I need a stepper motor rotary indexer that we build ourselves, about 25 a year, for our field crews. They recut slots, flats and bolt faces on customers' parts at the customer's site, and they still turn the work by hand crank. The spindle lies horizontal. It turns the work by a set angle, waits for the cut and turns again, in steps of 0.05° or finer, with under 2 arc minutes of lost motion. I want 40 N·m rated and 75 N·m peak at the table, 90°/s between cuts, and 10 kg of work carried 75 mm ahead of the table's face. It must hold with the power off, and stand against 50 N·m in a heavy cut.

The head bolts to one T-slot of a machine bed with two M12 tee bolts and squares up on 12 mm plug-in tenons. It gets 450 mm along that slot and has to swing work 160 mm across. One person lifts it on, so keep it under 25 kg. Crews carry Morse 2 tooling with M10 drawbolts, and tee bolts for slots 11 mm wide at the top and 18 × 7 mm below. Add an arbor that holds small work at least 75 mm clear of the table, so a cutter can get behind it. Expect chips and cutting oil on the head.

The electronics go in a box for our 19 inch cases: 450 mm between the rails, 3U high, out of the spray. It runs on 230 V with about 400 W for the drive, and takes commands over RS-232 or a 12 to 24 V start signal. The operator may stand 2.5 m from the box and must be able to kill the drive from there without trusting software. This is a middle-priced tool: spend on accuracy and repairability, not on looks.

---

**What the table has to resist**

The numbers that matter are 40 N·m rated, 75 N·m peak, 90°/s, and holding with no power. The payload is mild: 10 kg is 98 N, at 75 mm ahead of the table's face. Cutting torque and lost motion decide the drive.

A round size 34 stepper gives 7.5 N·m holding and, I estimate, 4.2 N·m turning slowly. A 20:1 planetary gearbox would bring that to about 75 N·m. But a full step would then be 0.09°, and a cutter could push the table back as soon as the power goes off, so it would need a brake. A single-start worm at 90:1 makes a full step 1.8/90 = 0.02°. Its lead angle is atan(3.93/(π × 22.5)) = 3.2°, which friction holds.

The price is efficiency. At a friction of 0.15 the mesh passes about 25% from rest, so 40 N·m takes 40/(90 × 0.25) = 1.8 N·m of the motor and 75 N·m takes 3.3. With the table's own drag I allow 2.0 and 3.7. Speed costs torque too: 90°/s at the table is 1,350 rpm at the motor, where I expect about 15 N·m to be left. That will do between cuts. The full rating should hold to about 30°/s.

**Getting the lost motion out**

The wheel's pitch radius is 56.25 mm, so 2 arc minutes is 0.033 mm at the teeth. With 20° flanks, 0.045 mm of error in centre distance uses all of that. I could hold the centres by tolerance alone, but the body's two bores, the bush and the wheel all add up. So the worm runs in a sleeve whose bore is 0.5 mm eccentric. A backlash screw turns the sleeve and lifts the worm into mesh. I set 0.02 mm, which is 1.2 arc minutes. The spindle's play in its bush adds to that when the cut reverses. With one journal size for all it would be 0.03 mm, or 0.055 where the bush's H7 bore comes out largest, and 0.075/56.25 is 4.6 arc minutes. So each journal is ground to its own bush, measured after pressing in, with 0.01 mm of play, and 0.03/56.25 is 1.8 arc minutes. But the wheel has 0.04 mm of play on its shoulder. If it sits 0.02 mm off centre and the mesh is set at its tightest tooth, the centres are 0.04 mm wider at its slackest. That adds 2 × 0.04 × tan 20° = 0.029 mm, and 0.059/56.25 is 3.6 arc minutes. So the shoulder must fit without play, and the result must be measured, also with the table warm, when the journal could bind. The taper sleeve is pressed into the spindle before the grinding, because its 0.04 mm press fit swells the journal by nearly 0.02 mm.

Worm and wheel are bought as a matched set of module 1.25: a ground, hardened worm and a throated bronze ring. At 25 a year I won't tool up for either. At peak torque the teeth carry 75/0.05625 = 1,330 N, and all of it is thrust along the worm. Two sealed 7902 angular contact bearings, back to back, take it both ways, and a nut draws them free of play. A brass shoe pressed on a 45° flank of the sleeve pulls the sleeve's rim against the body, so the thrust has no slack to cross.

**Table and spindle**

The platter turns at 15 rpm at most, so a bronze bush of 45 mm bore and 35 mm length is enough. The payload puts about 98 × 138/35 = 390 N on its front end. The mesh adds up to 1,330 N along the worm and 1,330 × tan 20° = 480 N away from it, and together that is a little over 1 MPa on 45 × 35 mm. The cut's own force, 940 N for 75 N·m at 80 mm radius, has yet to be added. The platter's back bears on the body's ring face, and a retaining plate behind the bush limits the end play. Platter and spindle are one piece of cast iron. The body is sand cast iron, because it is a deep pocket with a foot and a cross boss, and about half of a solid block would become chips. Its shape therefore has draft, a parting plane on the worm sleeve's axis, and machined faces where something seats.

A worm can creep under chatter. For heavy cuts, two M8 screws with brass pads in the rear cover pinch the retaining plate against the bush's flange. At 8 N·m each gives about 5 kN, so two friction faces at 25.5 mm radius and a friction of 0.12 hold 2 × 10,000 × 0.12 × 0.0255 = 61 N·m.

**Motor in line, on aluminium**

A belt beside the table would shorten the head, but it adds stretch and a tensioner. In line, the head is 375 mm long and 450 is allowed. The motor bolts to a 10 mm upright, dowelled to a 35 mm base, both milled from 6061. In steel the base alone would weigh about 4.7 kg more, and one person has to lift this. The motor's holes let it float 0.25 mm each way, so it is lined up after the mesh is set. A keyed beam coupling rated at 10 N·m takes up the rest. Left bare, 4.5 mm over the base, it could catch a glove. So a guard of 1.5 mm steel sheet arches over it from the upright to the sleeve's rim, held on the base by two M4 screws. The two openings left low beside the rim are under 10 mm wide, too narrow for a gloved finger. A bare fingertip still fits, so the guard must close them.

The spindle stands 91 mm over the base, which swings 182 mm. Two slots 13.5 mm wide and two 12 mm tenon holes lie on one line under the base.

**The arbor**

A Morse 2 shank is drawn in by an M10 bolt. A flange, a brass spacer and a steel disc stack on its head, and one nut clamps them. The flange stands 0.5 mm off the platter, so the taper alone decides the centring. If the taper or the nut's grip slips, a dog in a T-slot and two pairs of 4 mm pins carry the torque. The work's disc starts 83 mm ahead of the platter.

**The box**

The box is a folded steel tray with screwed ends and lid, laser cut and bent, which needs no tooling of its own. It holds a 60 V, 400 W supply for the driver, a 12 V supply, two relays and a small controller board. Each lead on the board has its own plug size, so none can be swapped. The stop button sits in its own station with a magnetic foot and a 3 m lead. One contact breaks the coils of both relays. The first relay breaks both mains poles of the 60 V supply. That alone would leave the driver running on the supply's stored charge, so the other relay, rated for DC, breaks the 60 V on its way to the driver. The button's second contact is for the machine's own stop chain. The motor's cable is 2 m long and unplugs at the rear. If the machine also stands 2.5 m off, it must be longer. No cable crosses the turning joint.

**Building and servicing it**

The table is built first: bush, taper sleeve pressed into the spindle, journal ground to the bush's bore, platter with wheel, retaining plate, then the worm screwed into mesh from the left and the sleeve slid over its shaft. Backlash is set and the sleeve clamped before the rear cover closes. Then the table goes on the base, the motor follows, the guard goes over the coupling, and the arbor comes last. Grease is topped up through an oiler on the rim. The model shows the head on the box's lid only to keep the two together. Left loose there, 20 kg can slide onto someone's feet, so for storage the head is bolted to a shelf at hip height, where one person can lift it without stooping. Two M12 × 80 bolts with nuts and washers go with each head for this. They pass through its bed slots, 115 mm apart, and a shelf up to 25 mm thick, which each crew needs in its van or store.

**Check against the brief**

- 40 N·m rated: met by calculation, 2.0 of 4.2 N·m used at low speed.
- 75 N·m peak: 3.7 of 4.2 N·m leaves little margin, so to be tested. Through the arbor it isn't proven: each root pin would press the brass at 75,000/19/(4 × 6) = 164 MPa. I limit the arbor to 40 N·m until it is tested.
- 90°/s: to be tested for lost steps.
- 10 kg at 75 mm: met for the weight, with a little over 1 MPa on the bush at peak torque, of about 10 that sintered bronze takes. The cut's own force has yet to be added.
- Step: met, 0.02°. Lost motion: missed as drawn, at up to 3.6 arc minutes, of which the mesh has 1.2 as set, the journal 0.6 and the wheel's loose shoulder 1.8; once that is mended, to be tested round a full turn, cold and warm.
- Holding with power off: met at rest, as 3.2° needs a friction of 0.052 and greased bronze on steel has about 0.1. 50 N·m in a cut: 61 calculated at the pads. The plate's four M5 screws must pass it on by grip, at 50/(0.017 × 0.12 × 4) = 6.1 kN each, so their torque has to be set, then tested.
- Swing 182 mm, length 375 mm, work 83 mm clear: met, but the arbor's flange leaves the cutter 56 mm of that, which the buyer must confirm. Bed fixings, Morse 2 and tee slots: met.
- Head under 25 kg: met on estimate, at about 20 kg without the box. The first one gets weighed.
- Rack: tight, so to be tried in a case. Before paint the box is 449.5 mm over its side screws in a 450 mm opening. It is 122 mm high with its feet, and where the ears' slots meet the rail holes, its lid screws come level with the top of the 3U space. Lower screw heads must make room.
- 230 V and a 400 W drive supply: met. RS-232 and start signal: the sockets and the board are there, but the firmware is to be written and tested.
- Stop at 2.5 m without software: the 3 m lead reaches behind the box, but round to its front takes 0.2 + 0.3 + 2.5 = 3.0 m, which leaves no slack, so it must be longer. One press cuts both the mains and the driver's 60 V. How long the charge left in the driver itself keeps the motor turning is to be tested. Whether the driver survives that at full speed, with the motor feeding voltage back and no supply to absorb it, is to be tested too.
- Chips and oil: felt under the platter, a lip seal and an O-ring behind; to be tested. The motor isn't sealed and needs a cover.
- 25 a year: met, with a casting pattern as the main tooling. Price: not costed.

Weak spots, open until the buyer agrees:

- Steps are counted, not measured, so a stall means finding home again. Nothing stops the table being driven with the lock screws tight. Home and locks each need a switch, which the model lacks.
- The drawbolt bears on the retaining plate and eases its screws, which therefore take thread locker.
- A journal fits only its own bush. A new bush has to be picked to suit it, or the journal ground again.
- At 40 N·m and 30°/s the mesh turns some 60 W into heat. That suits indexing with pauses, not continuous turning.
- With the head on the lid, 16 of the lid's 21 vent slots are covered, so it mustn't work there at all.

design.py (build123d, millimetres) builds the pieces and their assembly, and ends with product, the parts list, where each made piece names the folder of its shop programs. Its other words: bodies: what moves as one, the first standing still; joins: how the copies of a body hold; joints: a tree, each at 0 in the pose drawn; stops: copies that meet at the end of a range; couples: gears, screws, belts and cables; cables: drawn only; order: each copy with the way it comes from, and how far; show: about six seconds of the product at work; comes_out: pulls right out; yearly: how many are made in a year; spec: the ratings, loads, sizes and flows of such a product; drives: what moves each axis; tools: tool points with their payload. Part 1 of 3:

FILE: design.py
"""Stepper-driven rotary indexer: a 90:1 worm table on an aluminium mount, standing on its rack driver box."""
from math import atan2, cos, hypot, pi, radians, sin, sqrt, tan

from build123d import *


# ---- Threads and edges
PITCH = {3: 0.5, 4: 0.7, 5: 0.8, 6: 1.0, 8: 1.25, 10: 1.5, 12: 1.75}
TAP_DRILL = {3: 2.5, 4: 3.3, 5: 4.2, 6: 5.0, 8: 6.8, 10: 8.5, 12: 10.2}
CLEAR = {3: 3.4, 4: 4.5, 5: 5.5, 6: 6.6, 10: 11.0}
COUNTERBORE = {5: 9.5, 6: 11.0, 10: 17.0}
CLINCH_HOLE = {3: 4.2, 4: 5.4, 5: 6.4}
TAP_RUN_OUT = 2.5  # pitches of drilled hole under a tap
POINT = 0.3  # height of a 118 degree drill point, in diameters
LEAD_IN = 0.5
EDGE_BREAK = 0.3
RUN_FIT = 0.04
PRESS_FIT = 0.04
END_PLAY = 0.03
DOWEL_D, DOWEL_TIGHT, DOWEL_IN_IRON, DOWEL_SLIP = 5, 4.98, 4.99, 5.02
PIN_D, PIN_TIGHT, PIN_SLIP, PIN_L = 4, 3.98, 4.02, 12

# ---- Rack box
FOOT_D, FOOT_H = 20, 7
FOOT_AT = [(x, y) for x in (-200, 200) for y in (25, 146.5, 268)]
PANEL_W, PANEL_H, PANEL_T = 482.6, 116, 3  # the width of an EIA-310 19 inch rack; the height is no whole unit, and takes a space of 3U
PANEL_Z = 63
EAR_SLOT_W, EAR_SLOT_DEPTH, EAR_SLOT_PITCH = 11, 13, 69  # pass M6 screws into the rails' holes that lie 73 apart
BOX_W, BOX_D, BOX_H = 444, 290, 110  # 449.5 over the side screws, for the rack's opening of 450
SHEET = 1.2
BEND_R = SHEET
BEND_OUT = SHEET + BEND_R
FRONT_SHEET = 2  # carries the handles
FLANGE_W = 22
INSIDE_W = BOX_W - 2 * SHEET
END_FIT = 0.3  # at each side of an end wall, for two coats of powder and the brake's scatter
END_W = INSIDE_W - 2 * END_FIT
END_TOP_W, END_GAP = 396, 0.2
END_SIDE_LOW = 2.6
SIDE_SCREW_IN, SIDE_SCREW_Z = 11, (15, 95)
LID_W, LID_T = 439, 2
LID_SIDE_X, LID_SIDE_Y = 210, (34, 244)
LID_END_X, LID_END_IN = 161, 14
VENT_W, VENT_L, VENT_Y = 4, 56, 85
VENT_PITCH, VENT_GROUP = 11, 44.5
VENT_X = [g * VENT_GROUP + k * VENT_PITCH for g in range(-3, 4) for k in (-1, 0, 1)]
HANDLE_X, HANDLE_PITCH, HANDLE_OUT = 210, 76, 38
HANDLE_W, HANDLE_T, HANDLE_EDGE, HANDLE_BEND, HANDLE_TAP = 16, 8, 3.5, 12, 11
LID_Z = FOOT_H + BOX_H + LID_T
REAR_Y = PANEL_T + BOX_D
SIDE_SCREW_Y = (SIDE_SCREW_IN, BOX_D - SIDE_SCREW_IN)
LID_SIDE_AT = [(s * LID_SIDE_X, y) for s in (-1, 1) for y in LID_SIDE_Y]
LID_END_AT = [(s * LID_END_X, y) for s in (-1, 1) for y in (LID_END_IN, BOX_D - LID_END_IN)]
HANDLE_AT = [(s * HANDLE_X, k * HANDLE_PITCH / 2) for s in (-1, 1) for k in (-1, 1)]

# ---- Rear panel, as x and height over the tray's underside
INLET_AT, INLET_CUT, INLET_PITCH = (160, 58), (28, 48), 40  # IEC 60320 C14 module
STOP_SOCKET_AT, MOTOR_SOCKET_AT, ROUND_CUT = (-30, 88), (-70, 50), 16.2
SERIAL_AT, SERIAL_CUT, SERIAL_PITCH = (-178, 70), (18.6, 10.4), 25  # D-sub 9
SIGNAL_AT, SIGNAL_CUT, SIGNAL_PITCH = (-128, 70), (26.9, 10.4), 33.3  # D-sub 15
REAR_VENT_AT, REAR_VENT_L = [(k * VENT_PITCH, 45) for k in range(-3, 3)], 50
INLET_SCREWS = [(INLET_AT[0] + s * INLET_PITCH / 2, INLET_AT[1]) for s in (-1, 1)]
DSUB_SCREWS = [(x + s * p / 2, z) for (x, z), p in ((SERIAL_AT, SERIAL_PITCH), (SIGNAL_AT, SIGNAL_PITCH)) for s in (-1, 1)]

# ---- Emergency stop station: its lead and magnetic foot put it at the operator's place
STATION_AT, STATION_SIZE, STATION_GLAND, STATION_GLAND_Z = (100, 365), (72, 72, 52), (16, 16), 22

# ---- Units on the tray's floor, as x and y from its front edge
SUPPLY_AT, SUPPLY_SIZE, SUPPLY_HOLES = (125, 118), (115, 215, 50), [(x, y) for x in (-25, 25) for y in (-75, 75)]
LOGIC_AT, LOGIC_SIZE, LOGIC_HOLES = (20, 140), (51, 62.5, 28), [(0, -19.5), (0, 19.5)]
DRIVER_AT, DRIVER_SIZE, DRIVER_HOLES = (-105, 95), (97, 151, 48), [(x, y) for x in (-30, 30) for y in (-70.5, 70.5)]
RELAY_AT, RELAY_SIZE, RELAY_HOLES = (60, 252), (50.5, 33.5, 42), [(-30, 0), (30, 0)]
DC_RELAY_AT, DC_RELAY_SIZE, DC_RELAY_HOLES = (-15, 222), (36, 30, 36), [(-23, 0), (23, 0)]  # breaks the driver's 60 V
BOARD_AT, BOARD_SIZE, BOARD_HOLES = (-140, 225), (100, 80, 1.6), [(x, y) for x in (-45, 0, 45) for y in (-35, 35)]
BOARD_HOLE_D, BOARD_CORNER, STANDOFF_H, STANDOFF_D = 3.2, 2, 10, 4.2
UNIT_FLANGE = 3
BOARD_Z = FOOT_H + STANDOFF_H
PLUG_PITCH, PLUG_H = 2.5, 9.8  # JST XH
POWER_PITCH, POWER_PLUG_H, POWER_HOLE_D = 3.96, 16.5, 1.7  # JST VH
PLUG_OFFSET = 0.525  # from a header's middle to its row of pins
PLUG_WAYS = {"coil": 2, "stop": 3, "driver": 4, "serial": 5, "signal": 6}  # no two alike, and power in another series: each lead fits its own header only
PLUG_AT = {"power": (28, -33), "stop": (13, -33), "coil": (-13, -33), "driver": (-28, -33), "serial": (-28, 33), "signal": (21, 33)}

# ---- Earth: one stud for each wire, on bare metal
STUD_D, STUD_L, TAG_T, TAG_REACH, TAG_H, LOCK_WASHER_T = 4, 12, 0.8, 11, 4, 0.5
EARTH_X = 200
EARTH_AT = {name: (EARTH_X, y) for name, y in (("front", 55), ("lid", 200), ("supplies", 216), ("inlet", 232), ("rear", 248))}
END_STUD_AT, LID_STUD_AT = (EARTH_X - 4, 60), (150, 252)


def about(at, holes):
    return [(at[0] + x, at[1] + y) for x, y in holes]


def ring(count, radius, start=0):
    return [(radius * cos(radians(start + 360 * k / count)), radius * sin(radians(start + 360 * k / count))) for k in range(count)]


# ---- Worm gearing: a matched rotary-table set with a ground worm and a throated wheel; single start, right hand, 20 degrees
MODULE, TEETH, PRESSURE, WORM_PD = 1.25, 90, 20, 22.5
BACKLASH = 0.02  # as set with the eccentric sleeve: 1.2 minutes of arc
WORM_LEAD, WHEEL_PD = pi * MODULE, TEETH * MODULE
CENTRES = (WHEEL_PD + WORM_PD) / 2
WORM_OD, WORM_ROOT, HOB_OD = WORM_PD + 2 * MODULE, WORM_PD - 2.5 * MODULE, WORM_PD + 2.5 * MODULE
WHEEL_OD, THROAT_R = WHEEL_PD + 3 * MODULE, WORM_PD / 2 - MODULE
WORM_FLANK = tan(radians(PRESSURE))
WORM_GAP = WORM_LEAD / 2 - 2.5 * MODULE * WORM_FLANK  # width of the groove's floor

# ---- Axes
SPINDLE_X, SPINDLE_Z, BODY_Y = 68, 245, 100
WORM_Y, WORM_Z = 118, SPINDLE_Z - CENTRES
SLOT_ANGLE = 50

# ---- Mount
BASE_X, BASE_L, BASE_W, BASE_T = -76.5, 242, 114, 35
UPRIGHT_W, UPRIGHT_H, UPRIGHT_T, UPRIGHT_R = 120, 125, 10, 12
MOTOR_HIGH = WORM_Z - LID_Z
PILOT_SEAT_DEPTH, COUPLING_HOLE = 2.5, 46
MOTOR_FLOAT = 0.25  # each way, to bring the motor in line with the worm once the mesh is set
UPRIGHT_SCREWS, UPRIGHT_SINK, UPRIGHT_TAP = [(-22.5, 21), (0, 9), (22.5, 21)], 6.3, 20
UPRIGHT_DOWELS, DOWEL_L, DOWEL_DEPTH = [(-12, 29), (12, 29)], 20, 13
BOLT_SINK = 11
BED_Y, BED_SLOT_X, BED_SLOT_W = 45, (96.5, 211.5), 13.5  # two M12 tee bolts hold the base on a machine's bed
TENON_X, TENON_D, TENON_DEPTH = (31.5, 181.5), 12, 12  # two plug-in tenons square it to the same T-slot
CABLE_D, CLIP_AT, CLIP_REACH, CLIP_W, CLIP_T = 7, (50.5, 10), 9.5, 9.5, 1.2  # the clip's screw lies behind and above the motor's axis
GUARD_L, GUARD_W, GUARD_H, GUARD_T, GUARD_R = 58, 45, 46, 1.5, 20  # arches over the coupling, from the upright to the sleeve's rim
GUARD_X, GUARD_FLANGE, GUARD_SCREW_Y, GUARD_TAP = 29.5, 37, 31, 8

# ---- Table body: origin on the spindle in the front face, z toward the platter
TABLE_D, BODY_T = 156, 48
ECCENTRIC = 0.5
WORM_DEPTH = WORM_Y - BODY_Y
SLEEVE_DEPTH = WORM_DEPTH + ECCENTRIC
FOOT_LEFT, FOOT_RIGHT, FOOT_TOP = -70, 58, -49
FOOT_SEAT, SPIGOT_H, FOOT_LIFT = 95, 4, 0.2
SPIGOT_X, SPIGOT_DEPTH, SPIGOT_L, SPIGOT_W, SPIGOT_R = -6, 25, 120, 44, 8
TABLE_BOLTS, TABLE_BOLT_TAP = [(-36, 39.5), (40, 14)], 17.5
BOSS_R, BOSS_END, BOSS_BALL = 26, -85, -67.5
CAVITY_R, CAVITY_DEPTH, HUB_R, HUB_DEPTH = 61, 31, 31, 4
CORED_R, DRAFT, CAST_FILLET, CAST_STOCK = 22, 1.5, 3, 2.5
JOURNAL_D, BUSH_OD, BUSH_L, BUSH_FLANGE_D, BUSH_FLANGE_T = 45, 51, 35, 57, 3
JOURNAL_FIT, SLEEVE_FIT, BUSH_TIGHT, BUSH_CLOSES = 0.01, 0.03, 0.05, 0.04  # the bush's bore is oversize by as much as pressing closes it; each journal is then ground to its own bush, with the taper sleeve already pressed in, since that swells it
RECESS_D, RECESS_DEPTH = 70, 12
SLEEVE_D, SLEEVE_BORE_DEPTH, WORM_ROOM_D, WORM_ROOM_DEPTH = 32, 62, 31.5, 104
STOP_X, STOP_DOWN, STOP_TAP = 22, 6, 21  # the backlash screw pushes under the sleeve's axis, which lifts the worm into mesh
CLAMP_X, CLAMP_TAP, CLAMP_DRILL = 35, 10, 16
NOTCH_D, FOOT_NOTCH, FOOT_NOTCH_H, RIM_NOTCH = 10, (-2, 2.5), 1.5, (-75.5, -47)  # for prying off the table and its cover
OILER_D, OILER_L, OIL_WAY, OILER_PAD, OILER_X = 6, 6, 3, 10, -77
COVER_SCREWS, COVER_TAP = ring(4, 69, 45), 9
COVER_T, COVER_NECK_D, COVER_NECK_T = 10, 149, 3
COVER_SPIGOT, COVER_BORE, COVER_GROOVE_D, COVER_GROOVE_W, COVER_GROOVE_Z = 7, 61, 66.8, 2.65, 2
SEAL_ID, SEAL_OD, SEAL_T, SEAL_STOP_D, HEAD_SINK = 22, 32, 7, 25, 5.3
# For heavy cuts two screws pinch the retaining plate against the bush's flange: at 8 N m each they hold 60 N m
LOCK_AT, LOCK_D, LOCK_L, LOCK_PAD_D, LOCK_PAD_L, LOCK_GAP = ring(2, 25.5), 8, 12, 5.5, 1.5, 0.25

# ---- Platter and spindle: origin in the platter's face
PLATTER_T, PLATTER_EDGE = 24, 0.8
SLOT_W, SLOT_NECK, TEE_W, TEE_H, SLOT_END = 11, 7, 18, 7, 30
MARK_R, MARK_DEPTH = (31, 47, 63), 0.4
FACE_OILER = ring(1, 68, -131)[0]
FACE_DOT, FACE_DOT_D, FACE_DOT_DEPTH = ring(1, 71, -33)[0], 2, 1
FELT_R, FELT_W, FELT_T, FELT_GROOVE_W, FELT_GROOVE_DEPTH = 73.5, 3, 3, 3.6, 2.7  # a chip wiper of soft felt, SAE F-13, squeezed by a tenth
SHOULDER_D, SHOULDER_H, SPINDLE_L, SPINDLE_BORE = 72, 3, 62.5, 18
WHEEL_T, WHEEL_FACE, WHEEL_HUB_D, WHEEL_SINK = 24, 12, 102, 7
WHEEL_PCR, WHEEL_TAP, WHEEL_DOWEL_DEPTH, WHEEL_DOWEL_ROOM = 43.5, 10, 8, 13  # the dowel's hole and slot are blind, so it can't work out
WHEEL_DOWEL_ANGLE, WHEEL_SLOT_L = 67.5, 7  # the shoulder alone centres the wheel; the dowel clocks it by the flanks of a radial slot
WHEEL_SCREWS, WHEEL_DOWEL = ring(4, WHEEL_PCR, 45), ring(1, WHEEL_PCR, WHEEL_DOWEL_ANGLE)[0]
PLATE_D, PLATE_T, PLATE_HUB_L, PLATE_PILOT_L, PLATE_PCR, PLATE_TAP = 58, 8, 12, 3.5, 17, 15
PLATE_SCREWS, PLATE_ADJUSTERS = ring(4, PLATE_PCR, 45), ring(4, PLATE_PCR)
PLATE_Z = -(PLATTER_T + BODY_T - RECESS_DEPTH + BUSH_FLANGE_T + 2 * END_PLAY)
PLATE_BORE = 15  # passes the end of a DIN 228 Morse 2 shank, tanged or tapped
DRAW_WASHER = (10.5, 28, 4)  # DIN 6340
DRAW_WASHER_Z = PLATE_Z - PLATE_T - PLATE_HUB_L - DRAW_WASHER[2]
TAPER_D, TAPER_RATE = 17.78, 0.04995  # Morse taper 2
TAPER_OD, TAPER_L = 24, 50

# ---- Arbor: heights over the platter's face
# The drawbolt alone seats the taper; the nut clamps disc, spacer and flange against the shank's head. Torque passes by the dog and two pairs of pins.
SHANK_L, SHANK_PILOT_D, SHANK_NECK, SHANK_TOP, DRAWBOLT_TAP, STUD_TAP = 64, 25, 2, 9, 24, 17
ARBOR_D, ARBOR_T, ARBOR_EDGE, ARBOR_WELL_D, ARBOR_WELL = 96, 27, 1, 31, 5
ARBOR_GAP, ARBOR_BORE, SPIGOT_FIT = 0.5, 12.5, 0.03
INDEX_W, INDEX_DEPTH = 4, 2
TOMMY_D, TOMMY_DEPTH, TOMMY_AT = 4, 6, [(58, 20), (76, 8), (118, 16), (128, 13)]  # angle and height
DOG_R, DOG_T, DOG_L, DOG_DOWN, DOG_SCREW_Z, DOG_TAP = 44, 7, 28, 6, 14, 8
DOG_FIT = 0.12  # across the T-slot and the flange's seat, so that the dog never pushes the taper off centre
SPACER_Z = 18  # the hexagon's turned corners centre it in a seat under the well
SPACER_AF, SPACER_ROOT_D, SPACER_HEX_L, SPACER_D, SPACER_L = 24, 26, 20, 20, 65
SPACER_COLLAR_D, SPACER_COLLAR_T, SPACER_SPIGOT_D, SPACER_SPIGOT_L, SPACER_BORE = 30, 10, 16, 5, 12.2
ROOT_PINS, ROOT_PIN_DEPTH, DISC_PINS, DISC_PIN_DEPTH = ring(2, 9.5), 6, ring(2, 11.5), 7
DISC_Z = SPACER_Z + SPACER_L
DISC_D, DISC_T, DISC_BOSS_D, DISC_RIM_T = 66, 6, 57, 4.5
DISC_SLOT_L, DISC_SLOT_W, DISC_SLOT_R, DISC_SLOT_ANGLE = 14, 9, 23, -13
NUT_COLLAR_D, NUT_COLLAR_T, NUT_D, NUT_T = 28, 3, 24, 9
NUT_AF = 22  # two shallow flats, for 20 N m
CENTRE_D, CENTRE_Z, CENTRE_L, CENTRE_DOME = 12, -5, 109, 2.5
CENTRE_THREADS, CENTRE_LEAD = (18, 20), 1.2
CENTRE_HEX, CENTRE_HEX_DEPTH = 5, 5

# ---- Worm shaft and sleeve: x from the end of the boss
RIM_D, RIM_T = 42, 5
SLEEVE_L, SLEEVE_BORE = 57, 21
COVER_RING = (66, 2)  # bore and cord
STOP_W, STOP_FLAT = 6, 13
# A shoe with the cone of the groove's 45 degree flank draws the rim against the boss, which holds the worm's thrust both ways
CLAMP_D, CLAMP_BACK, SHOE_D, SHOE_NOSE, SHOE_BACK = 25.4, 4, 6.7, 13, 21.5
# Two sealed 7902 angular contact bearings, back to back, which the nut draws free of play
SHAFT_D, RACE_D, RACE_OD, RACE_T, RACE_GAP, RACE_TIGHT = 15, 19.2, 28, 7, 0.2, 0.01
COLLAR_SEAT = SHAFT_D + RACE_TIGHT  # the ring next to the worm is tight on the shaft; the other is a push fit, which the nut can move
END_NUT_D, END_NUT_T, END_NUT_NOSE, END_NUT_PITCH, LOCK_X, KEY_HOLE = 24, 7, 1, 1, 2.5, 3.5
END_NUT_X = -RIM_T
RACE_X = (END_NUT_X + END_NUT_T, SLEEVE_L - RACE_T)
PIN_HOLES, PIN_HOLE_D, PIN_HOLE_DEPTH = ring(2, 9.75, 90), 2, 3
INPUT_D, INPUT_END, THREAD_X, THREAD_LEAD, RELIEF_D, RELIEF_X, RELIEF_W = 12, -21, -5.5, 1.5, 13.5, 0.4, 2
KEY_W, KEY_DEPTH, KEY_L, KEY_X = 4, 2.5, 12, -13.5  # DIN 6885 parallel key
WAIST_D, WAIST_X, UNDERCUT_D, UNDERCUT_W = 14.6, (11, 48), 14.4, 1.1
COLLAR_D, COLLAR_END, WORM_BORE, WORM_TIGHT, WORM_L, WORM_PIN_X, WORM_PIN_L = 19, 61, 14, 0.01, 28, 66, 18
WORM_X = -BOSS_END
WORM_END = WORM_X + WORM_L / 2

# ---- Motor and coupling: x from the motor's flange face
MOTOR_D, MOTOR_L, MOTOR_FLANGE_T, MOTOR_CORNER, MOTOR_SEAMS = 86, 123, 7, 6, (24, 94)
MOTOR_SQUARE, MOTOR_PILOT_D, MOTOR_PILOT_H, MOTOR_SHAFT_L = 69.6, 73, 1.5, 30  # NEMA 34
MOTOR_SCREWS = [(a * MOTOR_SQUARE / 2, b * MOTOR_SQUARE / 2) for a in (-1, 1) for b in (-1, 1)]
ROTOR_D, AIR_GAP, YOKE_D, POLE_W, BELL_ROOM_D = 46, 0.15, 72, 8, 71
BEARING_D, BEARING_T, BEARING_X = 32, 10, (-12, -116)  # 6201
TIE_SCREWS, END_PLATE_D, END_PLATE_T = ring(4, 39.3, 45), 82, 0.6
LEAD_BUSH_X, LEAD_BUSH_SIZE, LEAD_HOLE_D, LEAD_HOLE_X = -107, (28, 16, 4), 9, -110
BUSH_SCREWS, BUSH_SCREW_D, BUSH_SCREW_L = [(LEAD_BUSH_X + s * 10.5, 0) for s in (-1, 1)], 2, 8
LEAD_BUSH_TOP = MOTOR_D / 2 + LEAD_BUSH_SIZE[2]
COUPLING_D, COUPLING_L, COUPLING_HUB, COUPLING_X = 38, 58, 15, 5.5
HELIX_PITCH, HELIX_TURNS, SLIT_W, COUPLING_RELIEF_D = 3.2, 8, 1, 17
CLAMP_SCREW_IN, CLAMP_SCREW_DOWN, CLAMP_SCREW_SEAT = 6.5, 12, 4.5
MOTOR_X = BASE_X - UPRIGHT_T

LOW = (Align.CENTER, Align.CENTER, Align.MIN)
HIGH = (Align.CENTER, Align.CENTER, Align.MAX)
CUT = Mode.SUBTRACT


# ---------------------------------------------------------------- sketches and hole shapes
def about_z(*points):
    """Half section through (diameter, z) points."""
    return Face(Wire.make_polygon([(d / 2, 0, z) for d, z in points]))


def about_x(*points):
    """Half section through (diameter, x) points."""
    return Face(Wire.make_polygon([(x, d / 2, 0) for d, x in points]))


def facing(origin, out):
    return Plane(origin=origin, z_dir=out).location


def drill_depth(size, depth):
    return round(depth + TAP_RUN_OUT * PITCH[size], 1)


def drilled(d, depth):
    with BuildPart(mode=Mode.PRIVATE) as hole:
        revolve(about_z((0, 0), (d, 0), (d, -depth), (0, -depth - POINT * d)), Axis.Z)
    return hole.part


def tapped(size, depth):
    core, bottom = TAP_DRILL[size], drill_depth(size, depth)
    with BuildPart(mode=Mode.PRIVATE) as hole:
        revolve(about_z((0, 0), (size, 0), (size, -depth), (core, -depth), (core, -bottom), (0, -bottom - POINT * core)), Axis.Z)
    return hole.part


def reamed(d, depth):
    core, bottom = round(d - 0.2, 1), depth + 1
    with BuildPart(mode=Mode.PRIVATE) as hole:
        revolve(about_z((0, 0), (d + 0.6, 0), (d, -0.3), (d, -depth), (core, -depth), (core, -bottom), (0, -bottom - POINT * core)), Axis.Z)
    return hole.part


def taper_d(depth):
    return TAPER_D - TAPER_RATE * depth


# ---------------------------------------------------------------- rack box
def make_tray():
    with BuildPart() as tray:
        with BuildSketch(Plane.XZ):
            with Locations((0, BOX_H / 2)):
                RectangleRounded(BOX_W, BOX_H, BEND_OUT)
                RectangleRounded(INSIDE_W, BOX_H - 2 * SHEET, BEND_R, mode=CUT)
            with Locations((0, BOX_H)):
                Rectangle(BOX_W - 2 * FLANGE_W, 4 * SHEET, mode=CUT)
        extrude(amount=-BOX_D)
        with BuildSketch():
            for d, places in floor_holes():
                with Locations(*places):
                    Circle(d / 2)
        extrude(amount=SHEET, mode=CUT)
        with BuildSketch(Plane.XY.offset(BOX_H)):
            with Locations(*LID_SIDE_AT):
                Circle(CLINCH_HOLE[5] / 2)
        extrude(amount=-SHEET, mode=CUT)
        with BuildSketch(Plane.YZ):
            with Locations(*[(y, z) for y in SIDE_SCREW_Y for z in SIDE_SCREW_Z]):
                Circle(CLEAR[5] / 2)
        extrude(amount=BOX_W, both=True, mode=CUT)
    return tray.part


def floor_holes():
    return [(CLEAR[4], about(SUPPLY_AT, SUPPLY_HOLES)), (CLEAR[3], about(LOGIC_AT, LOGIC_HOLES)),
            (CLINCH_HOLE[4], about(DRIVER_AT, DRIVER_HOLES) + about(RELAY_AT, RELAY_HOLES) + about(DC_RELAY_AT, DC_RELAY_HOLES)),
            (STANDOFF_D, about(BOARD_AT, BOARD_HOLES)), (STUD_D, list(EARTH_AT.values()))]


def end_sheet(y):
    return FRONT_SHEET if y < BOX_D / 2 else SHEET


def end_blank(sheet):
    """End wall of the box with its outer face at y = 0 and three flanges toward +y, bent at a radius of one thickness."""
    outer = 2 * sheet
    top = BOX_H - outer
    with BuildPart(mode=Mode.PRIVATE) as wall:
        with BuildSketch(Plane.XZ):
            with Locations((0, SHEET + END_GAP)):
                Rectangle(END_W - 2 * outer, top - SHEET - END_GAP, align=(Align.CENTER, Align.MIN))
        extrude(amount=-sheet)
        with BuildSketch(Plane.XY.offset(END_SIDE_LOW)):
            with Locations((0, FLANGE_W)):
                RectangleRounded(END_W, 2 * FLANGE_W, outer)
                RectangleRounded(END_W - 2 * sheet, 2 * (FLANGE_W - sheet), sheet, mode=CUT)
                Rectangle(BOX_W, BOX_D, align=(Align.CENTER, Align.MIN), mode=CUT)
        extrude(amount=top - END_SIDE_LOW)
        with BuildSketch(Plane.YZ):
            with Locations((FLANGE_W, BOX_H / 2)):
                RectangleRounded(2 * FLANGE_W, BOX_H, outer)
                RectangleRounded(2 * (FLANGE_W - sheet), BOX_H - 2 * sheet, sheet, mode=CUT)
            with Locations((0, top)):
                Rectangle(FLANGE_W, outer, align=Align.MIN, mode=Mode.INTERSECT)
        extrude(amount=END_TOP_W / 2, both=True)
        with BuildSketch(Plane.YZ):
            with Locations(*[(SIDE_SCREW_IN, z) for z in SIDE_SCREW_Z]):
                Circle(CLINCH_HOLE[5] / 2)
        extrude(amount=BOX_W, both=True, mode=CUT)
        with BuildSketch(Plane.XY.offset(BOX_H)):
            with Locations((-LID_END_X, LID_END_IN), (LID_END_X, LID_END_IN)):
                Circle(CLINCH_HOLE[5] / 2)
        extrude(amount=-sheet, mode=CUT)
    return wall.part


def front_holes():
    return [(CLEAR[4], [(x, PANEL_Z - FOOT_H + z) for x, z in HANDLE_AT]), (STUD_D, [END_STUD_AT])]


def make_front_plate():
    with BuildPart() as plate:
        add(end_blank(FRONT_SHEET))
        with BuildSketch(Plane.XZ):
            for d, places in front_holes():
                with Locations(*places):
                    Circle(d / 2)
        extrude(amount=-FRONT_SHEET, mode=CUT)
    return plate.part


def rear_holes():
    return [(ROUND_CUT, [STOP_SOCKET_AT, MOTOR_SOCKET_AT]), (CLINCH_HOLE[3], INLET_SCREWS), (CLEAR[3], DSUB_SCREWS), (STUD_D, [END_STUD_AT])]


REAR_WINDOWS, WINDOW_R = [(INLET_AT, INLET_CUT), (SERIAL_AT, SERIAL_CUT), (SIGNAL_AT, SIGNAL_CUT)], 2


def make_rear_panel():
    with BuildPart() as panel:
        add(end_blank(SHEET), rotation=(0, 0, 180))
        with BuildSketch(Plane.XZ):
            for d, places in rear_holes():
                with Locations(*places):
                    Circle(d / 2)
            for at, size in REAR_WINDOWS:
                with Locations(at):
                    RectangleRounded(*size, WINDOW_R)
            with Locations(*REAR_VENT_AT):
                SlotOverall(REAR_VENT_L, VENT_W, rotation=90)
        extrude(amount=SHEET, mode=CUT)
    return panel.part


def make_lid():
    with BuildPart() as lid:
        with BuildSketch():
            Rectangle(LID_W, BOX_D, align=(Align.CENTER, Align.MIN))
            with Locations(*LID_SIDE_AT, *LID_END_AT):
                Circle(CLEAR[5] / 2, mode=CUT)
            with Locations(*[(x, VENT_Y) for x in VENT_X]):
                SlotOverall(VENT_L, VENT_W, rotation=90, mode=CUT)
            with Locations(LID_STUD_AT):
                Circle(STUD_D / 2, mode=CUT)
        extrude(amount=LID_T)
    return lid.part


def make_front_panel():
    with BuildPart() as panel:
        with BuildSketch():
            Rectangle(PANEL_W, PANEL_H)
            with GridLocations(PANEL_W, EAR_SLOT_PITCH, 2, 2):
                SlotOverall(2 * EAR_SLOT_DEPTH, EAR_SLOT_W, mode=CUT)
            with Locations(*HANDLE_AT):
                Circle(CLEAR[4] / 2, mode=CUT)
        extrude(amount=PANEL_T)
    return panel.part


def make_handle():
    half, out = HANDLE_PITCH / 2, HANDLE_OUT - HANDLE_T / 2
    with BuildPart() as handle:
        with BuildLine(Plane.XZ) as path:
            FilletPolyline((-half, 0), (-half, out), (half, out), (half, 0), radius=HANDLE_BEND)
        with BuildSketch():
            with Locations((-half, 0)):
                RectangleRounded(HANDLE_T, HANDLE_W, HANDLE_EDGE)
        sweep(path=path.line)
        with Locations(*[facing((x, 0, 0), (0, 0, -1)) for x in (-half, half)]):
            add(tapped(4, HANDLE_TAP), mode=CUT)
    return handle.part


def make_controller_board():
    with BuildPart() as board:
        with BuildSketch():
            RectangleRounded(*BOARD_SIZE[:2], BOARD_CORNER)
            with Locations(*BOARD_HOLES):
                Circle(BOARD_HOLE_D / 2, mode=CUT)
            with Locations(*about(PLUG_AT["power"], [(s * POWER_PITCH / 2, PLUG_OFFSET) for s in (-1, 1)])):
                Circle(POWER_HOLE_D / 2, mode=CUT)
        extrude(amount=BOARD_SIZE[2])
    return board.part


# ---------------------------------------------------------------- mount
SEAT_AT = (SPINDLE_X + SPIGOT_X - BASE_X, BODY_Y + SPIGOT_DEPTH - WORM_Y)
SEAT_SIZE = (SPIGOT_L + 0.4, SPIGOT_W + 0.1, SPIGOT_R)
BASE_BOLTS = [(SPINDLE_X + x - BASE_X, BODY_Y + depth - WORM_Y) for x, depth in TABLE_BOLTS]


def make_base():
    with BuildPart() as base:
        Box(BASE_L, BASE_W, BASE_T, align=(Align.MIN, Align.CENTER, Align.MIN))
        with BuildSketch(Plane.XY.offset(BASE_T)):  # seat for the table's spigot
            with Locations(SEAT_AT):
                RectangleRounded(*SEAT_SIZE)
        extrude(amount=-SPIGOT_H, mode=CUT)
        with Locations(*[facing((x, y, 0), (0, 0, -1)) for x, y in BASE_BOLTS]):
            CounterBoreHole(CLEAR[10] / 2, COUNTERBORE[10] / 2, BOLT_SINK)
        with Locations(*[facing((0, y, z), (-1, 0, 0)) for y, z in UPRIGHT_SCREWS]):
            add(tapped(6, UPRIGHT_TAP), mode=CUT)
        with Locations(*[facing((0, y, z), (-1, 0, 0)) for y, z in UPRIGHT_DOWELS]):
            add(reamed(DOWEL_TIGHT, DOWEL_DEPTH), mode=CUT)
        with BuildSketch():
            with Locations(*[(x, BASE_W / 2) for x in BED_SLOT_X]):
                SlotCenterToCenter(BASE_W - 2 * BED_Y, BED_SLOT_W, rotation=90)
        extrude(amount=BASE_T, mode=CUT)
        with Locations(*[facing((x, BED_Y, 0), (0, 0, -1)) for x in TENON_X]):
            add(reamed(TENON_D, TENON_DEPTH), mode=CUT)
        with Locations(*[(GUARD_X, s * GUARD_SCREW_Y, BASE_T) for s in (-1, 1)]):
            add(tapped(4, GUARD_TAP), mode=CUT)
    return base.part


def make_coupling_guard():
    """Stands on z = 0, with the coupling along x."""
    t, h, f, a = GUARD_T, GUARD_H, GUARD_FLANGE, GUARD_W / 2
    b = a + t
    with BuildPart() as guard:
        with BuildSketch(Plane.YZ) as outline:
            Polygon((-f, 0), (-a, 0), (-a, h), (a, h), (a, 0), (f, 0), (f, t), (b, t), (b, h + t), (-b, h + t), (-b, t), (-f, t), align=None)
            corners = lambda level: outline.vertices().group_by(Axis.Y)[level].sort_by(Axis.X)
            fillet(corners(-1), GUARD_R + t)
            fillet(corners(-2), GUARD_R)
            fillet(corners(1)[1:3], t)
            fillet(corners(0)[1:3], 2 * t)
        extrude(amount=GUARD_L / 2, both=True)
        with Locations(*[(0, s * GUARD_SCREW_Y, t) for s in (-1, 1)]):
            Hole(CLEAR[4] / 2)
    return guard.part


PILOT_SEAT_D = MOTOR_PILOT_D + 2 * MOTOR_FLOAT


def make_upright():
    """The motor's face is z = 0; x runs along the base's width the other way round."""
    with BuildPart() as upright:
        with BuildSketch() as outline:
            Rectangle(UPRIGHT_W, UPRIGHT_H, align=(Align.CENTER, Align.MIN))
            fillet(outline.vertices().group_by(Axis.Y)[-1], UPRIGHT_R)
        extrude(amount=-UPRIGHT_T)
        with Locations((0, MOTOR_HIGH)):  # NEMA 34 face
            CounterBoreHole(COUPLING_HOLE / 2, PILOT_SEAT_D / 2, PILOT_SEAT_DEPTH)
            Cone(PILOT_SEAT_D / 2, PILOT_SEAT_D / 2 + 0.3, 0.3, align=HIGH, mode=CUT)
            with Locations(*MOTOR_SCREWS):
                Hole(5 / 2)
            with Locations((-CLIP_AT[0], CLIP_AT[1])):
                Hole(4 / 2)
        with Locations(*[(-y, z) for y, z in UPRIGHT_SCREWS]):
            CounterBoreHole(CLEAR[6] / 2, COUNTERBORE[6] / 2, UPRIGHT_SINK)
        with Locations(*[(-y, z) for y, z in UPRIGHT_DOWELS]):
            Hole(DOWEL_SLIP / 2)
    return upright.part


# ---------------------------------------------------------------- table
def table_casting(stock=0.0):
    """The outside of the casting, parted on the sleeve's axis, with stock on the faces that are machined."""
    front, back = stock, -BODY_T - stock
    with BuildPart(mode=Mode.PRIVATE) as casting:
        with BuildSketch(Plane.XY.offset(-SLEEVE_DEPTH)) as outline:
            with BuildLine():
                r, sole = TABLE_D / 2 + 0.3, -FOOT_SEAT - CAST_STOCK
                left, right = (-(r ** 2 - FOOT_TOP ** 2) ** 0.5, FOOT_TOP), (FOOT_RIGHT, -(r ** 2 - FOOT_RIGHT ** 2) ** 0.5)
                Polyline(left, (FOOT_LEFT, FOOT_TOP), (FOOT_LEFT, sole), (FOOT_RIGHT, sole), right)
                ThreePointArc(right, (0, r), left)
            make_face()
            fillet(outline.vertices().sort_by_distance((0, 0, 0))[:2], CAST_FILLET)
        extrude(outline.sketch, amount=SLEEVE_DEPTH + front, taper=DRAFT)
        extrude(outline.sketch, amount=-back - SLEEVE_DEPTH, dir=(0, 0, -1), taper=DRAFT)
        with BuildSketch(Plane.XY.offset(-SLEEVE_DEPTH)) as boss:
            with Locations((BOSS_BALL, -CENTRES)):
                Circle(BOSS_R)
                Rectangle(-BOSS_BALL / 2, 2 * BOSS_R, align=(Align.MIN, Align.CENTER))
            with Locations((BOSS_END - stock - 1, -CENTRES)):
                Rectangle(TABLE_D, BOSS_R + 1, align=Align.MIN, mode=Mode.INTERSECT)
        revolve(boss.sketch, Axis((0, -CENTRES, -SLEEVE_DEPTH), (1, 0, 0)))
        with BuildSketch(Plane.XZ) as end:
            with Locations((BOSS_END - stock, -SLEEVE_DEPTH)):
                ridge = 0.2 * stock
                Polygon((-BOSS_R, -BOSS_R), (ridge, -BOSS_R), (-ridge, 0), (ridge, BOSS_R), (-BOSS_R, BOSS_R), align=None)
        extrude(end.sketch, amount=TABLE_D, both=True, mode=CUT)
        split(bisect_by=Plane.XY.offset(front), keep=Keep.BOTTOM)
        on_boss = lambda p: p.Y < -CENTRES and abs(p.X - FOOT_LEFT) < 1 and abs(hypot(p.Y + CENTRES, p.Z + SLEEVE_DEPTH) - BOSS_R) < 0.2
        fillet([e for e in casting.edges() if on_boss(e @ 0.5)], CAST_FILLET)
    return casting.part


def table_core(stock=0.0):
    """The sand core that leaves the wheel's room and the hole for the bush."""
    front, back, slope = stock, -BODY_T - stock, tan(radians(2 * DRAFT))
    with BuildPart(mode=Mode.PRIVATE) as core:
        with BuildSketch(Plane.XZ) as cavity:
            Polygon((0, front), (0, back), (CORED_R, back), (CORED_R + 1, stock - HUB_DEPTH), (HUB_R - stock * slope, stock - HUB_DEPTH),
                    (HUB_R + (CAVITY_DEPTH - HUB_DEPTH) * slope, -CAVITY_DEPTH), (CAVITY_R, -CAVITY_DEPTH), (CAVITY_R + (CAVITY_DEPTH + front) * slope, front), align=None)
            fillet(cavity.vertices().group_by(Axis.Y)[1], CAST_FILLET)
        revolve(axis=Axis.Z)
    return core.part


def make_table_body():
    c, floor, shoulder = LEAD_IN, RECESS_DEPTH - BODY_T, SPIGOT_H + FOOT_LIFT
    with BuildPart() as body:
        add(table_casting())
        add(table_core(), mode=CUT)
        split(bisect_by=Plane.XZ.offset(FOOT_SEAT - shoulder), keep=Keep.BOTTOM)
        with BuildSketch(Plane.XZ.offset(FOOT_SEAT - shoulder)):
            with Locations((SPIGOT_X, -SPIGOT_DEPTH)):
                RectangleRounded(SPIGOT_L, SPIGOT_W, SPIGOT_R)
        extrude(amount=shoulder)
        chamfer(body.faces().sort_by(Axis.Y)[0].edges(), 0.4)
        revolve(about_z((0, -HUB_DEPTH), (BUSH_OD + 2 * c, -HUB_DEPTH), (BUSH_OD, -HUB_DEPTH - c), (BUSH_OD, floor + c), (BUSH_OD + 2 * c, floor), (RECESS_D, floor),
                        (RECESS_D, 1 - BODY_T), (RECESS_D + 2, -BODY_T), (0, -BODY_T)), Axis.Z, mode=CUT)
        with Locations(facing((BOSS_END, -CENTRES, -SLEEVE_DEPTH), (-1, 0, 0))):
            CounterBoreHole(WORM_ROOM_D / 2, SLEEVE_D / 2, SLEEVE_BORE_DEPTH, WORM_ROOM_DEPTH)
            Cone(SLEEVE_D / 2, SLEEVE_D / 2 + c, c, align=HIGH, mode=CUT)
        with Locations(facing((OILER_X, 0, -WORM_DEPTH), (-1, 0, 0))):
            Cylinder(OILER_PAD / 2, 3, align=LOW, mode=CUT)
            add(reamed(OILER_D, OILER_L + 0.5), mode=CUT)
            Cylinder(OIL_WAY / 2, 20, align=HIGH, mode=CUT)
        with Locations(*[facing((x, -FOOT_SEAT, -depth), (0, -1, 0)) for x, depth in TABLE_BOLTS]):
            add(tapped(10, TABLE_BOLT_TAP), mode=CUT)
        with Locations(*[facing((x, y, -BODY_T), (0, 0, -1)) for x, y in COVER_SCREWS]):
            add(tapped(5, COVER_TAP), mode=CUT)
        with Locations(facing((*STOP_SCREW, -BODY_T), (0, 0, -1))):
            add(tapped(5, STOP_TAP), mode=CUT)
        with Locations(facing((*CLAMP_SCREW, -BODY_T), (0, 0, -1))):
            add(tapped(8, CLAMP_TAP), mode=CUT)
            add(drilled(TAP_DRILL[8], CLAMP_DRILL), mode=CUT)
        with Locations(facing((FOOT_NOTCH[0], shoulder + FOOT_NOTCH_H - FOOT_SEAT, FOOT_NOTCH[1]), (0, -1, 0)), facing((RIM_NOTCH[0], 0, RIM_NOTCH[1]), (-1, 0, 0))):
            Cylinder(NOTCH_D / 2, NOTCH_D, align=LOW, mode=CUT)
    return body.part


STOP_SCREW, CLAMP_SCREW = (BOSS_END + STOP_X, -STOP_DOWN - CENTRES), (BOSS_END + CLAMP_X, -CENTRES)


def make_rear_cover():
    """The face that seats on the body is z = 0."""
    c, spigot, groove = LEAD_IN, RECESS_D - 2 * RUN_FIT, COVER_GROOVE_Z
    with BuildPart() as cover:
        revolve(about_z((SEAL_STOP_D, 0), (COVER_BORE, 0), (COVER_BORE, COVER_SPIGOT), (spigot - 2 * c, COVER_SPIGOT), (spigot, COVER_SPIGOT - c),
                        (spigot, groove + COVER_GROOVE_W), (COVER_GROOVE_D, groove + COVER_GROOVE_W), (COVER_GROOVE_D, groove), (spigot, groove), (spigot, 0),
                        (COVER_NECK_D - 2 * EDGE_BREAK, 0), (COVER_NECK_D, -EDGE_BREAK), (COVER_NECK_D, -COVER_NECK_T), (TABLE_D - 2 * c, -COVER_NECK_T), (TABLE_D, -COVER_NECK_T - c),
                        (TABLE_D, c - COVER_T), (TABLE_D - 2 * c, -COVER_T), (SEAL_OD + 2 * c, -COVER_T), (SEAL_OD, c - COVER_T),
                        (SEAL_OD, SEAL_T - COVER_T), (SEAL_STOP_D, SEAL_T - COVER_T)), Axis.Z)
        with Locations(*[facing((x, y, -COVER_T), (0, 0, -1)) for x, y in COVER_SCREWS]):
            CounterBoreHole(CLEAR[5] / 2, COUNTERBORE[5] / 2, HEAD_SINK)
        with Locations(*LOCK_AT):
            Hole(LOCK_D / 2)
    return cover.part


def make_platter():
    c, e, journal, step = LEAD_IN, PLATTER_EDGE, JOURNAL_D - JOURNAL_FIT, -PLATTER_T - SHOULDER_H
    shoulder = SHOULDER_D - RUN_FIT
    with BuildPart() as platter:
        revolve(about_z((TAPER_OD, -c), (TAPER_OD + 2 * c, 0), (TABLE_D - 2 * e, 0), (TABLE_D, -e), (TABLE_D, c - PLATTER_T), (TABLE_D - 2 * c, -PLATTER_T),
                        (shoulder, -PLATTER_T), (shoulder, step + c), (shoulder - 2 * c, step), (journal, step), (journal, 1 - SPINDLE_L), (journal - 2, -SPINDLE_L),
                        (SPINDLE_BORE + 2 * c, -SPINDLE_L), (SPINDLE_BORE, c - SPINDLE_L), (SPINDLE_BORE, -TAPER_L), (TAPER_OD, -TAPER_L)), Axis.Z)
        for r in MARK_R:
            revolve(about_z((2 * (r - MARK_DEPTH), 0), (2 * (r + MARK_DEPTH), 0), (2 * r, -MARK_DEPTH)), Axis.Z, mode=CUT)
        for width, top, depth in ((SLOT_W, 0, SLOT_NECK + TEE_H), (TEE_W, SLOT_NECK, TEE_H)):  # T-slots for M10 tee bolts
            with BuildSketch(Plane.XY.offset(-top)):
                with PolarLocations(SLOT_END + TABLE_D / 4, 4):
                    SlotCenterToCenter(TABLE_D / 2, width)
            extrude(amount=-depth, mode=CUT)
        with BuildSketch(Plane.XY.offset(-PLATTER_T)):
            Circle(FELT_R + FELT_GROOVE_W / 2)
            Circle(FELT_R - FELT_GROOVE_W / 2, mode=CUT)
        extrude(amount=FELT_GROOVE_DEPTH, mode=CUT)
        with Locations(FACE_OILER):
            add(reamed(OILER_D, OILER_L), mode=CUT)
            Hole(OIL_WAY / 2)
        with Locations(FACE_DOT):
            add(drilled(FACE_DOT_D, FACE_DOT_DEPTH), mode=CUT)
        with Locations(*[facing((x, y, -PLATTER_T), (0, 0, -1)) for x, y in WHEEL_SCREWS]):
            add(tapped(5, WHEEL_TAP), mode=CUT)
        with Locations(facing((*WHEEL_DOWEL, -PLATTER_T), (0, 0, -1))):
            add(reamed(DOWEL_IN_IRON, WHEEL_DOWEL_DEPTH), mode=CUT)
        with Locations(*[facing((x, y, -SPINDLE_L), (0, 0, -1)) for x, y in PLATE_SCREWS]):
            add(tapped(5, PLATE_TAP), mode=CUT)
    return platter.part


def make_taper_sleeve():
    c, outside = LEAD_IN, TAPER_OD + PRESS_FIT
    with BuildPart() as sleeve:
        revolve(about_z((taper_d(c), -c), (TAPER_D + 2 * c, 0), (outside - 2 * c, 0), (outside, -c), (outside, 1 - TAPER_L), (outside - 2, -TAPER_L), (taper_d(TAPER_L), -TAPER_L)), Axis.Z)
    return sleeve.part


def wheel_flank(side, y, z):
    """The point of a wheel's flank that the worm's thread generates, y from the worm's axis toward the wheel and z off the wheel's middle plane."""
    rho = hypot(y, z)
    along = side * (WORM_LEAD / 4 + BACKLASH / 2 - (rho - WORM_PD / 2) * WORM_FLANK) + MODULE / 2 * atan2(z, y)
    slope = -side * WORM_FLANK * y / rho - MODULE / 2 * z / rho ** 2
    contact = (WORM_PD / 2 - y) / slope
    radius, angle = hypot(contact, CENTRES - y), atan2(contact, CENTRES - y) - (contact - along) / (WHEEL_PD / 2)
    return Vector(radius * cos(angle), radius * sin(angle), z)


def wheel_gap(z):
    """Section of one tooth gap, from its root to just outside the wheel."""
    root, mouth = sqrt((HOB_OD / 2) ** 2 - z ** 2), CENTRES - WHEEL_OD / 2 - 0.2
    left, right = ([wheel_flank(side, y, z) for y in (root, (root + mouth) / 2, mouth)] for side in (-1, 1))
    return Face(Wire([Edge.make_three_point_arc(*left), Edge.make_line(left[2], right[2]), Edge.make_three_point_arc(*right[::-1]), Edge.make_line(right[0], left[0])]))


def make_worm_wheel():
    c, front, middle = LEAD_IN, WHEEL_FACE - WHEEL_T, WHEEL_FACE / 2 - WHEEL_T
    with BuildPart(mode=Mode.PRIVATE) as gap:
        loft([wheel_gap(k * (WHEEL_FACE + 0.6) / 6) for k in range(-3, 4)])
    with BuildPart() as wheel:
        revolve(about_z((0, 0), (WHEEL_HUB_D - 2 * c, 0), (WHEEL_HUB_D, -c), (WHEEL_HUB_D, front), (WHEEL_OD, front), (WHEEL_OD, -WHEEL_T), (0, -WHEEL_T)), Axis.Z)
        with Locations((0, 0, middle)):
            Torus(CENTRES, THROAT_R, mode=CUT)
            with PolarLocations(0, TEETH, 180 / TEETH):
                add(gap.part, mode=CUT, clean=False)
        revolve(about_z((0, 0), (SHOULDER_D + 2, 0), (SHOULDER_D, -1), (SHOULDER_D, -WHEEL_T), (0, -WHEEL_T)), Axis.Z, mode=CUT)
        with Locations(*[facing((x, y, -WHEEL_T), (0, 0, -1)) for x, y in WHEEL_SCREWS]):
            CounterBoreHole(CLEAR[5] / 2, COUNTERBORE[5] / 2, WHEEL_SINK)
        with BuildSketch():
            with PolarLocations(WHEEL_PCR, 1, WHEEL_DOWEL_ANGLE):
                SlotOverall(WHEEL_SLOT_L, DOWEL_SLIP)
        extrude(amount=-WHEEL_DOWEL_ROOM, mode=CUT)
        chamfer(wheel.edges(Select.LAST).group_by(Axis.Z)[-1], EDGE_BREAK)
    return wheel.part


def make_retaining_plate():
    c, pilot, end = LEAD_IN, SPINDLE_BORE - RUN_FIT, -PLATE_T - PLATE_HUB_L
    with BuildPart() as plate:
        revolve(about_z((PLATE_BORE, PLATE_PILOT_L), (pilot - 2 * c, PLATE_PILOT_L), (pilot, PLATE_PILOT_L - c), (pilot, 0), (PLATE_D - 2 * c, 0), (PLATE_D, -c),
                        (PLATE_D, c - PLATE_T), (PLATE_D - 2 * c, -PLATE_T), (SEAL_ID, -PLATE_T), (SEAL_ID, end + 1.5), (SEAL_ID - 1.5, end), (PLATE_BORE, end)), Axis.Z)
        with Locations(*[facing((x, y, -PLATE_T), (0, 0, -1)) for x, y in PLATE_SCREWS]):
            CounterBoreHole(CLEAR[5] / 2, COUNTERBORE[5] / 2, HEAD_SINK)
        with Locations(*PLATE_ADJUSTERS):
            Hole(5 / 2)
    return plate.part


def make_felt_ring():
    with BuildPart() as felt:
        with BuildSketch():
            Circle(FELT_R + FELT_W / 2)
            Circle(FELT_R - FELT_W / 2, mode=CUT)
        extrude(amount=FELT_T)
    return felt.part


# ---------------------------------------------------------------- worm
def helical_groove(profile, lead, start, radius):
    """One right-hand turn about X of a groove whose (diameter, x) profile lies on top at x = start."""
    path = Edge.make_helix(lead, lead, radius)
    turn = Solid.sweep(about_z(*profile), Wire([path]), is_frenet=True)
    return Plane(origin=(start, 0, 0), x_dir=(0, 0, 1), z_dir=(1, 0, 0)).location * turn


def make_worm():
    start, fall = WORM_END - WORM_L, (WORM_OD - COLLAR_D) / 2
    mouth = WORM_GAP / 2 + (WORM_OD + 0.4 - WORM_ROOT) / 2 * WORM_FLANK
    groove = helical_groove([(WORM_ROOT, -WORM_GAP / 2), (WORM_ROOT, WORM_GAP / 2), (WORM_OD + 0.4, mouth), (WORM_OD + 0.4, -mouth)], WORM_LEAD, WORM_X, WORM_PD / 2)
    with BuildPart() as worm:
        revolve(about_x((WORM_BORE, COLLAR_END + 1), (WORM_BORE + 1, COLLAR_END), (COLLAR_D, COLLAR_END), (COLLAR_D, start), (WORM_OD, start + fall), (WORM_OD, WORM_END - fall),
                        (COLLAR_D, WORM_END), (WORM_BORE, WORM_END)), Axis.X)
        with Locations((WORM_PIN_X, 0, 0)):
            Cylinder(PIN_D / 2, WORM_OD, mode=CUT)
        for k in range(-4, 4):
            add(Pos(k * WORM_LEAD, 0, 0) * groove, mode=CUT, clean=False)
    return worm.part

def make_worm_shaft():
    c, inlet, seat = LEAD_IN, INPUT_D - 0.01, WORM_BORE + WORM_TIGHT
    with BuildPart() as shaft:
        revolve(about_x((0, INPUT_END), (inlet - 2 * c, INPUT_END), (inlet, INPUT_END + c), (inlet, THREAD_X), (SHAFT_D, THREAD_X + THREAD_LEAD),
                        (SHAFT_D, RELIEF_X), (RELIEF_D, RELIEF_X), (RELIEF_D, RELIEF_X + RELIEF_W), (SHAFT_D, RELIEF_X + RELIEF_W),
                        (SHAFT_D, WAIST_X[0]), (WAIST_D, WAIST_X[0] + 1), (WAIST_D, WAIST_X[1] - 1), (COLLAR_SEAT, WAIST_X[1]),
                        (COLLAR_SEAT, SLEEVE_L - UNDERCUT_W), (UNDERCUT_D, SLEEVE_L - UNDERCUT_W), (UNDERCUT_D, SLEEVE_L), (COLLAR_D, SLEEVE_L), (COLLAR_D, COLLAR_END),
                        (seat, COLLAR_END), (seat, WORM_END - c), (seat - 2 * c, WORM_END), (0, WORM_END)), Axis.X)
        with Locations((WORM_PIN_X, 0, 0)):
            Cylinder(PIN_D / 2, WORM_OD, mode=CUT)
        with BuildSketch(Plane.XY.offset(INPUT_D / 2)):
            with Locations((KEY_X, 0)):
                SlotOverall(KEY_L, KEY_W)
        extrude(amount=-KEY_DEPTH, mode=CUT)
    return shaft.part


SLEEVE_OD, RACE_SEAT = SLEEVE_D - SLEEVE_FIT, RACE_OD - RACE_TIGHT


def make_eccentric_sleeve():
    c = LEAD_IN
    with BuildPart() as sleeve:
        revolve(about_x((0, -RIM_T), (RIM_D - 2 * c, -RIM_T), (RIM_D, c - RIM_T), (RIM_D, -c), (RIM_D - 2 * c, 0), (SLEEVE_OD, 0),
                        (SLEEVE_OD, CLAMP_X - CLAMP_BACK), (CLAMP_D, CLAMP_X - CLAMP_BACK), (CLAMP_D, CLAMP_X), (SLEEVE_OD, CLAMP_X + (SLEEVE_OD - CLAMP_D) / 2),
                        (SLEEVE_OD, SLEEVE_L - c), (SLEEVE_OD - 2 * c, SLEEVE_L), (0, SLEEVE_L)), Axis.X)
        for x, way, depth in ((-RIM_T, -1, END_NUT_T + RACE_T), (SLEEVE_L, 1, RACE_T)):  # seats of the 7902 bearings
            with Locations(facing((x, -ECCENTRIC, 0), (way, 0, 0))):
                CounterBoreHole(SLEEVE_BORE / 2, RACE_SEAT / 2, depth)
                Cone(RACE_SEAT / 2, RACE_SEAT / 2 + 0.3, 0.3, align=HIGH, mode=CUT)
        with Locations((STOP_X, STOP_FLAT, 0)):  # flat for the backlash screw
            Box(STOP_W, SLEEVE_D, SLEEVE_D, align=(Align.CENTER, Align.MIN, Align.CENTER), mode=CUT)
        with Locations(facing((END_NUT_X + LOCK_X, 0, 0), (0, 1, 0))):  # way for the end-play nut's key
            Cylinder(KEY_HOLE / 2, RIM_D, align=LOW, mode=CUT)
    return sleeve.part


def make_clamp_shoe():
    """Stands along z, with the sleeve's axis as its x axis."""
    with BuildPart() as shoe:
        with BuildSketch(Plane.XY.offset(SHOE_NOSE)):
            Circle(SHOE_D / 2)
        extrude(amount=SHOE_BACK - SHOE_NOSE)
        revolve(about_x((0, 0), (CLAMP_D, 0), (CLAMP_D + 2 * SHOE_D, SHOE_D), (0, SHOE_D)), Axis.X, mode=CUT)
    return shoe.part


def make_end_play_nut():  # M15 x 1
    c, face = LEAD_IN, END_NUT_T - END_NUT_NOSE
    with BuildPart() as nut:
        revolve(about_x((SHAFT_D, 0), (END_NUT_D - c, 0), (END_NUT_D, c / 2), (END_NUT_D, face - c / 2), (END_NUT_D - c, face), (COLLAR_D, face), (COLLAR_D, END_NUT_T), (SHAFT_D, END_NUT_T)), Axis.X)
        with Locations(facing((LOCK_X, 0, 0), (0, 1, 0))):
            Cylinder(3 / 2, END_NUT_D, align=LOW, mode=CUT)
        with Locations(*[facing((0, y, z), (-1, 0, 0)) for y, z in PIN_HOLES]):
            add(drilled(PIN_HOLE_D, PIN_HOLE_DEPTH), mode=CUT)
    return nut.part


# ---------------------------------------------------------------- arbor
def make_taper_shank():  # DIN 228 A Morse taper 2 with an M10 drawbolt thread
    c, pilot = LEAD_IN, SHANK_PILOT_D - SPIGOT_FIT
    with BuildPart() as shank:
        revolve(about_z((0, SHANK_TOP), (pilot - 2 * c, SHANK_TOP), (pilot, SHANK_TOP - c), (pilot, SHANK_NECK), (taper_d(-SHANK_NECK), SHANK_NECK),
                        (taper_d(SHANK_L - c), c - SHANK_L), (taper_d(SHANK_L) - 2 * c, -SHANK_L), (0, -SHANK_L)), Axis.Z)
        with Locations((0, 0, SHANK_TOP)):
            add(tapped(CENTRE_D, STUD_TAP), mode=CUT)
        with Locations(facing((0, 0, -SHANK_L), (0, 0, -1))):
            add(tapped(10, DRAWBOLT_TAP), mode=CUT)
    return shank.part


def make_arbor_flange():
    c, e, back, floor = LEAD_IN, ARBOR_EDGE, ARBOR_GAP, ARBOR_T - ARBOR_WELL
    with BuildPart() as flange:
        revolve(about_z((SHANK_PILOT_D, back + c), (SHANK_PILOT_D + 2 * c, back), (ARBOR_D - 2 * e, back), (ARBOR_D, back + e), (ARBOR_D, ARBOR_T - e), (ARBOR_D - 2 * e, ARBOR_T),
                        (ARBOR_WELL_D, ARBOR_T), (ARBOR_WELL_D, floor), (SPACER_ROOT_D + 2 * c, floor), (SPACER_ROOT_D, floor - c), (SPACER_ROOT_D, SPACER_Z),
                        (ARBOR_BORE, SPACER_Z), (ARBOR_BORE, SHANK_TOP), (SHANK_PILOT_D, SHANK_TOP)), Axis.Z)
        with Locations(*ROOT_PINS):
            Hole(PIN_SLIP / 2)
        with Locations((DOG_R, 0, 0)):
            Box(DOG_T, SLOT_W, ARBOR_T, align=(Align.MIN, Align.CENTER, Align.MIN), mode=CUT)
        with Locations((0, 0, ARBOR_T)):
            Box(ARBOR_D, INDEX_W, INDEX_DEPTH, align=(Align.MIN, Align.CENTER, Align.MAX), mode=CUT)
        with Locations(facing((DOG_R, 0, DOG_SCREW_Z), (1, 0, 0))):
            add(tapped(4, DOG_TAP), mode=CUT)
        with Locations(*[facing((x, y, z), (x, y, 0)) for a, z in TOMMY_AT for x, y in ring(1, ARBOR_D / 2, a)]):
            add(drilled(TOMMY_D, TOMMY_DEPTH), mode=CUT)
    return flange.part


DOG_W = SLOT_W - DOG_FIT


def make_drive_dog():
    """Lies along x, with its seat at z = 0 and its screw hole at the origin."""
    with BuildPart() as dog:
        with BuildSketch():
            with Locations((-DOG_SCREW_Z - DOG_DOWN, 0)):
                RectangleRounded(DOG_L, DOG_W, 1, align=(Align.MIN, Align.CENTER))
            Circle(CLEAR[4] / 2, mode=CUT)
        extrude(amount=DOG_T)
    return dog.part


def make_centre_stud():
    with BuildPart() as stud:
        with BuildSketch(Plane.XZ):
            with BuildLine():
                crown = (CENTRE_D / 2 - CENTRE_DOME, CENTRE_L)
                side = Polyline(crown, (0, CENTRE_L), (0, 0), (CENTRE_D / 2 - CENTRE_LEAD, 0), (CENTRE_D / 2, CENTRE_LEAD), (CENTRE_D / 2, CENTRE_L - CENTRE_DOME))
                RadiusArc(side @ 1, crown, -CENTRE_DOME)
            make_face()
        revolve(axis=Axis.Z)
        with Locations((0, 0, CENTRE_L)):
            add(drilled(CENTRE_HEX, CENTRE_HEX_DEPTH + 1.5), mode=CUT)
        with BuildSketch(Plane.XY.offset(CENTRE_L)):
            RegularPolygon(CENTRE_HEX / 2 + 0.02, 6, major_radius=False)
        extrude(amount=-CENTRE_HEX_DEPTH, mode=CUT)
    return stud.part
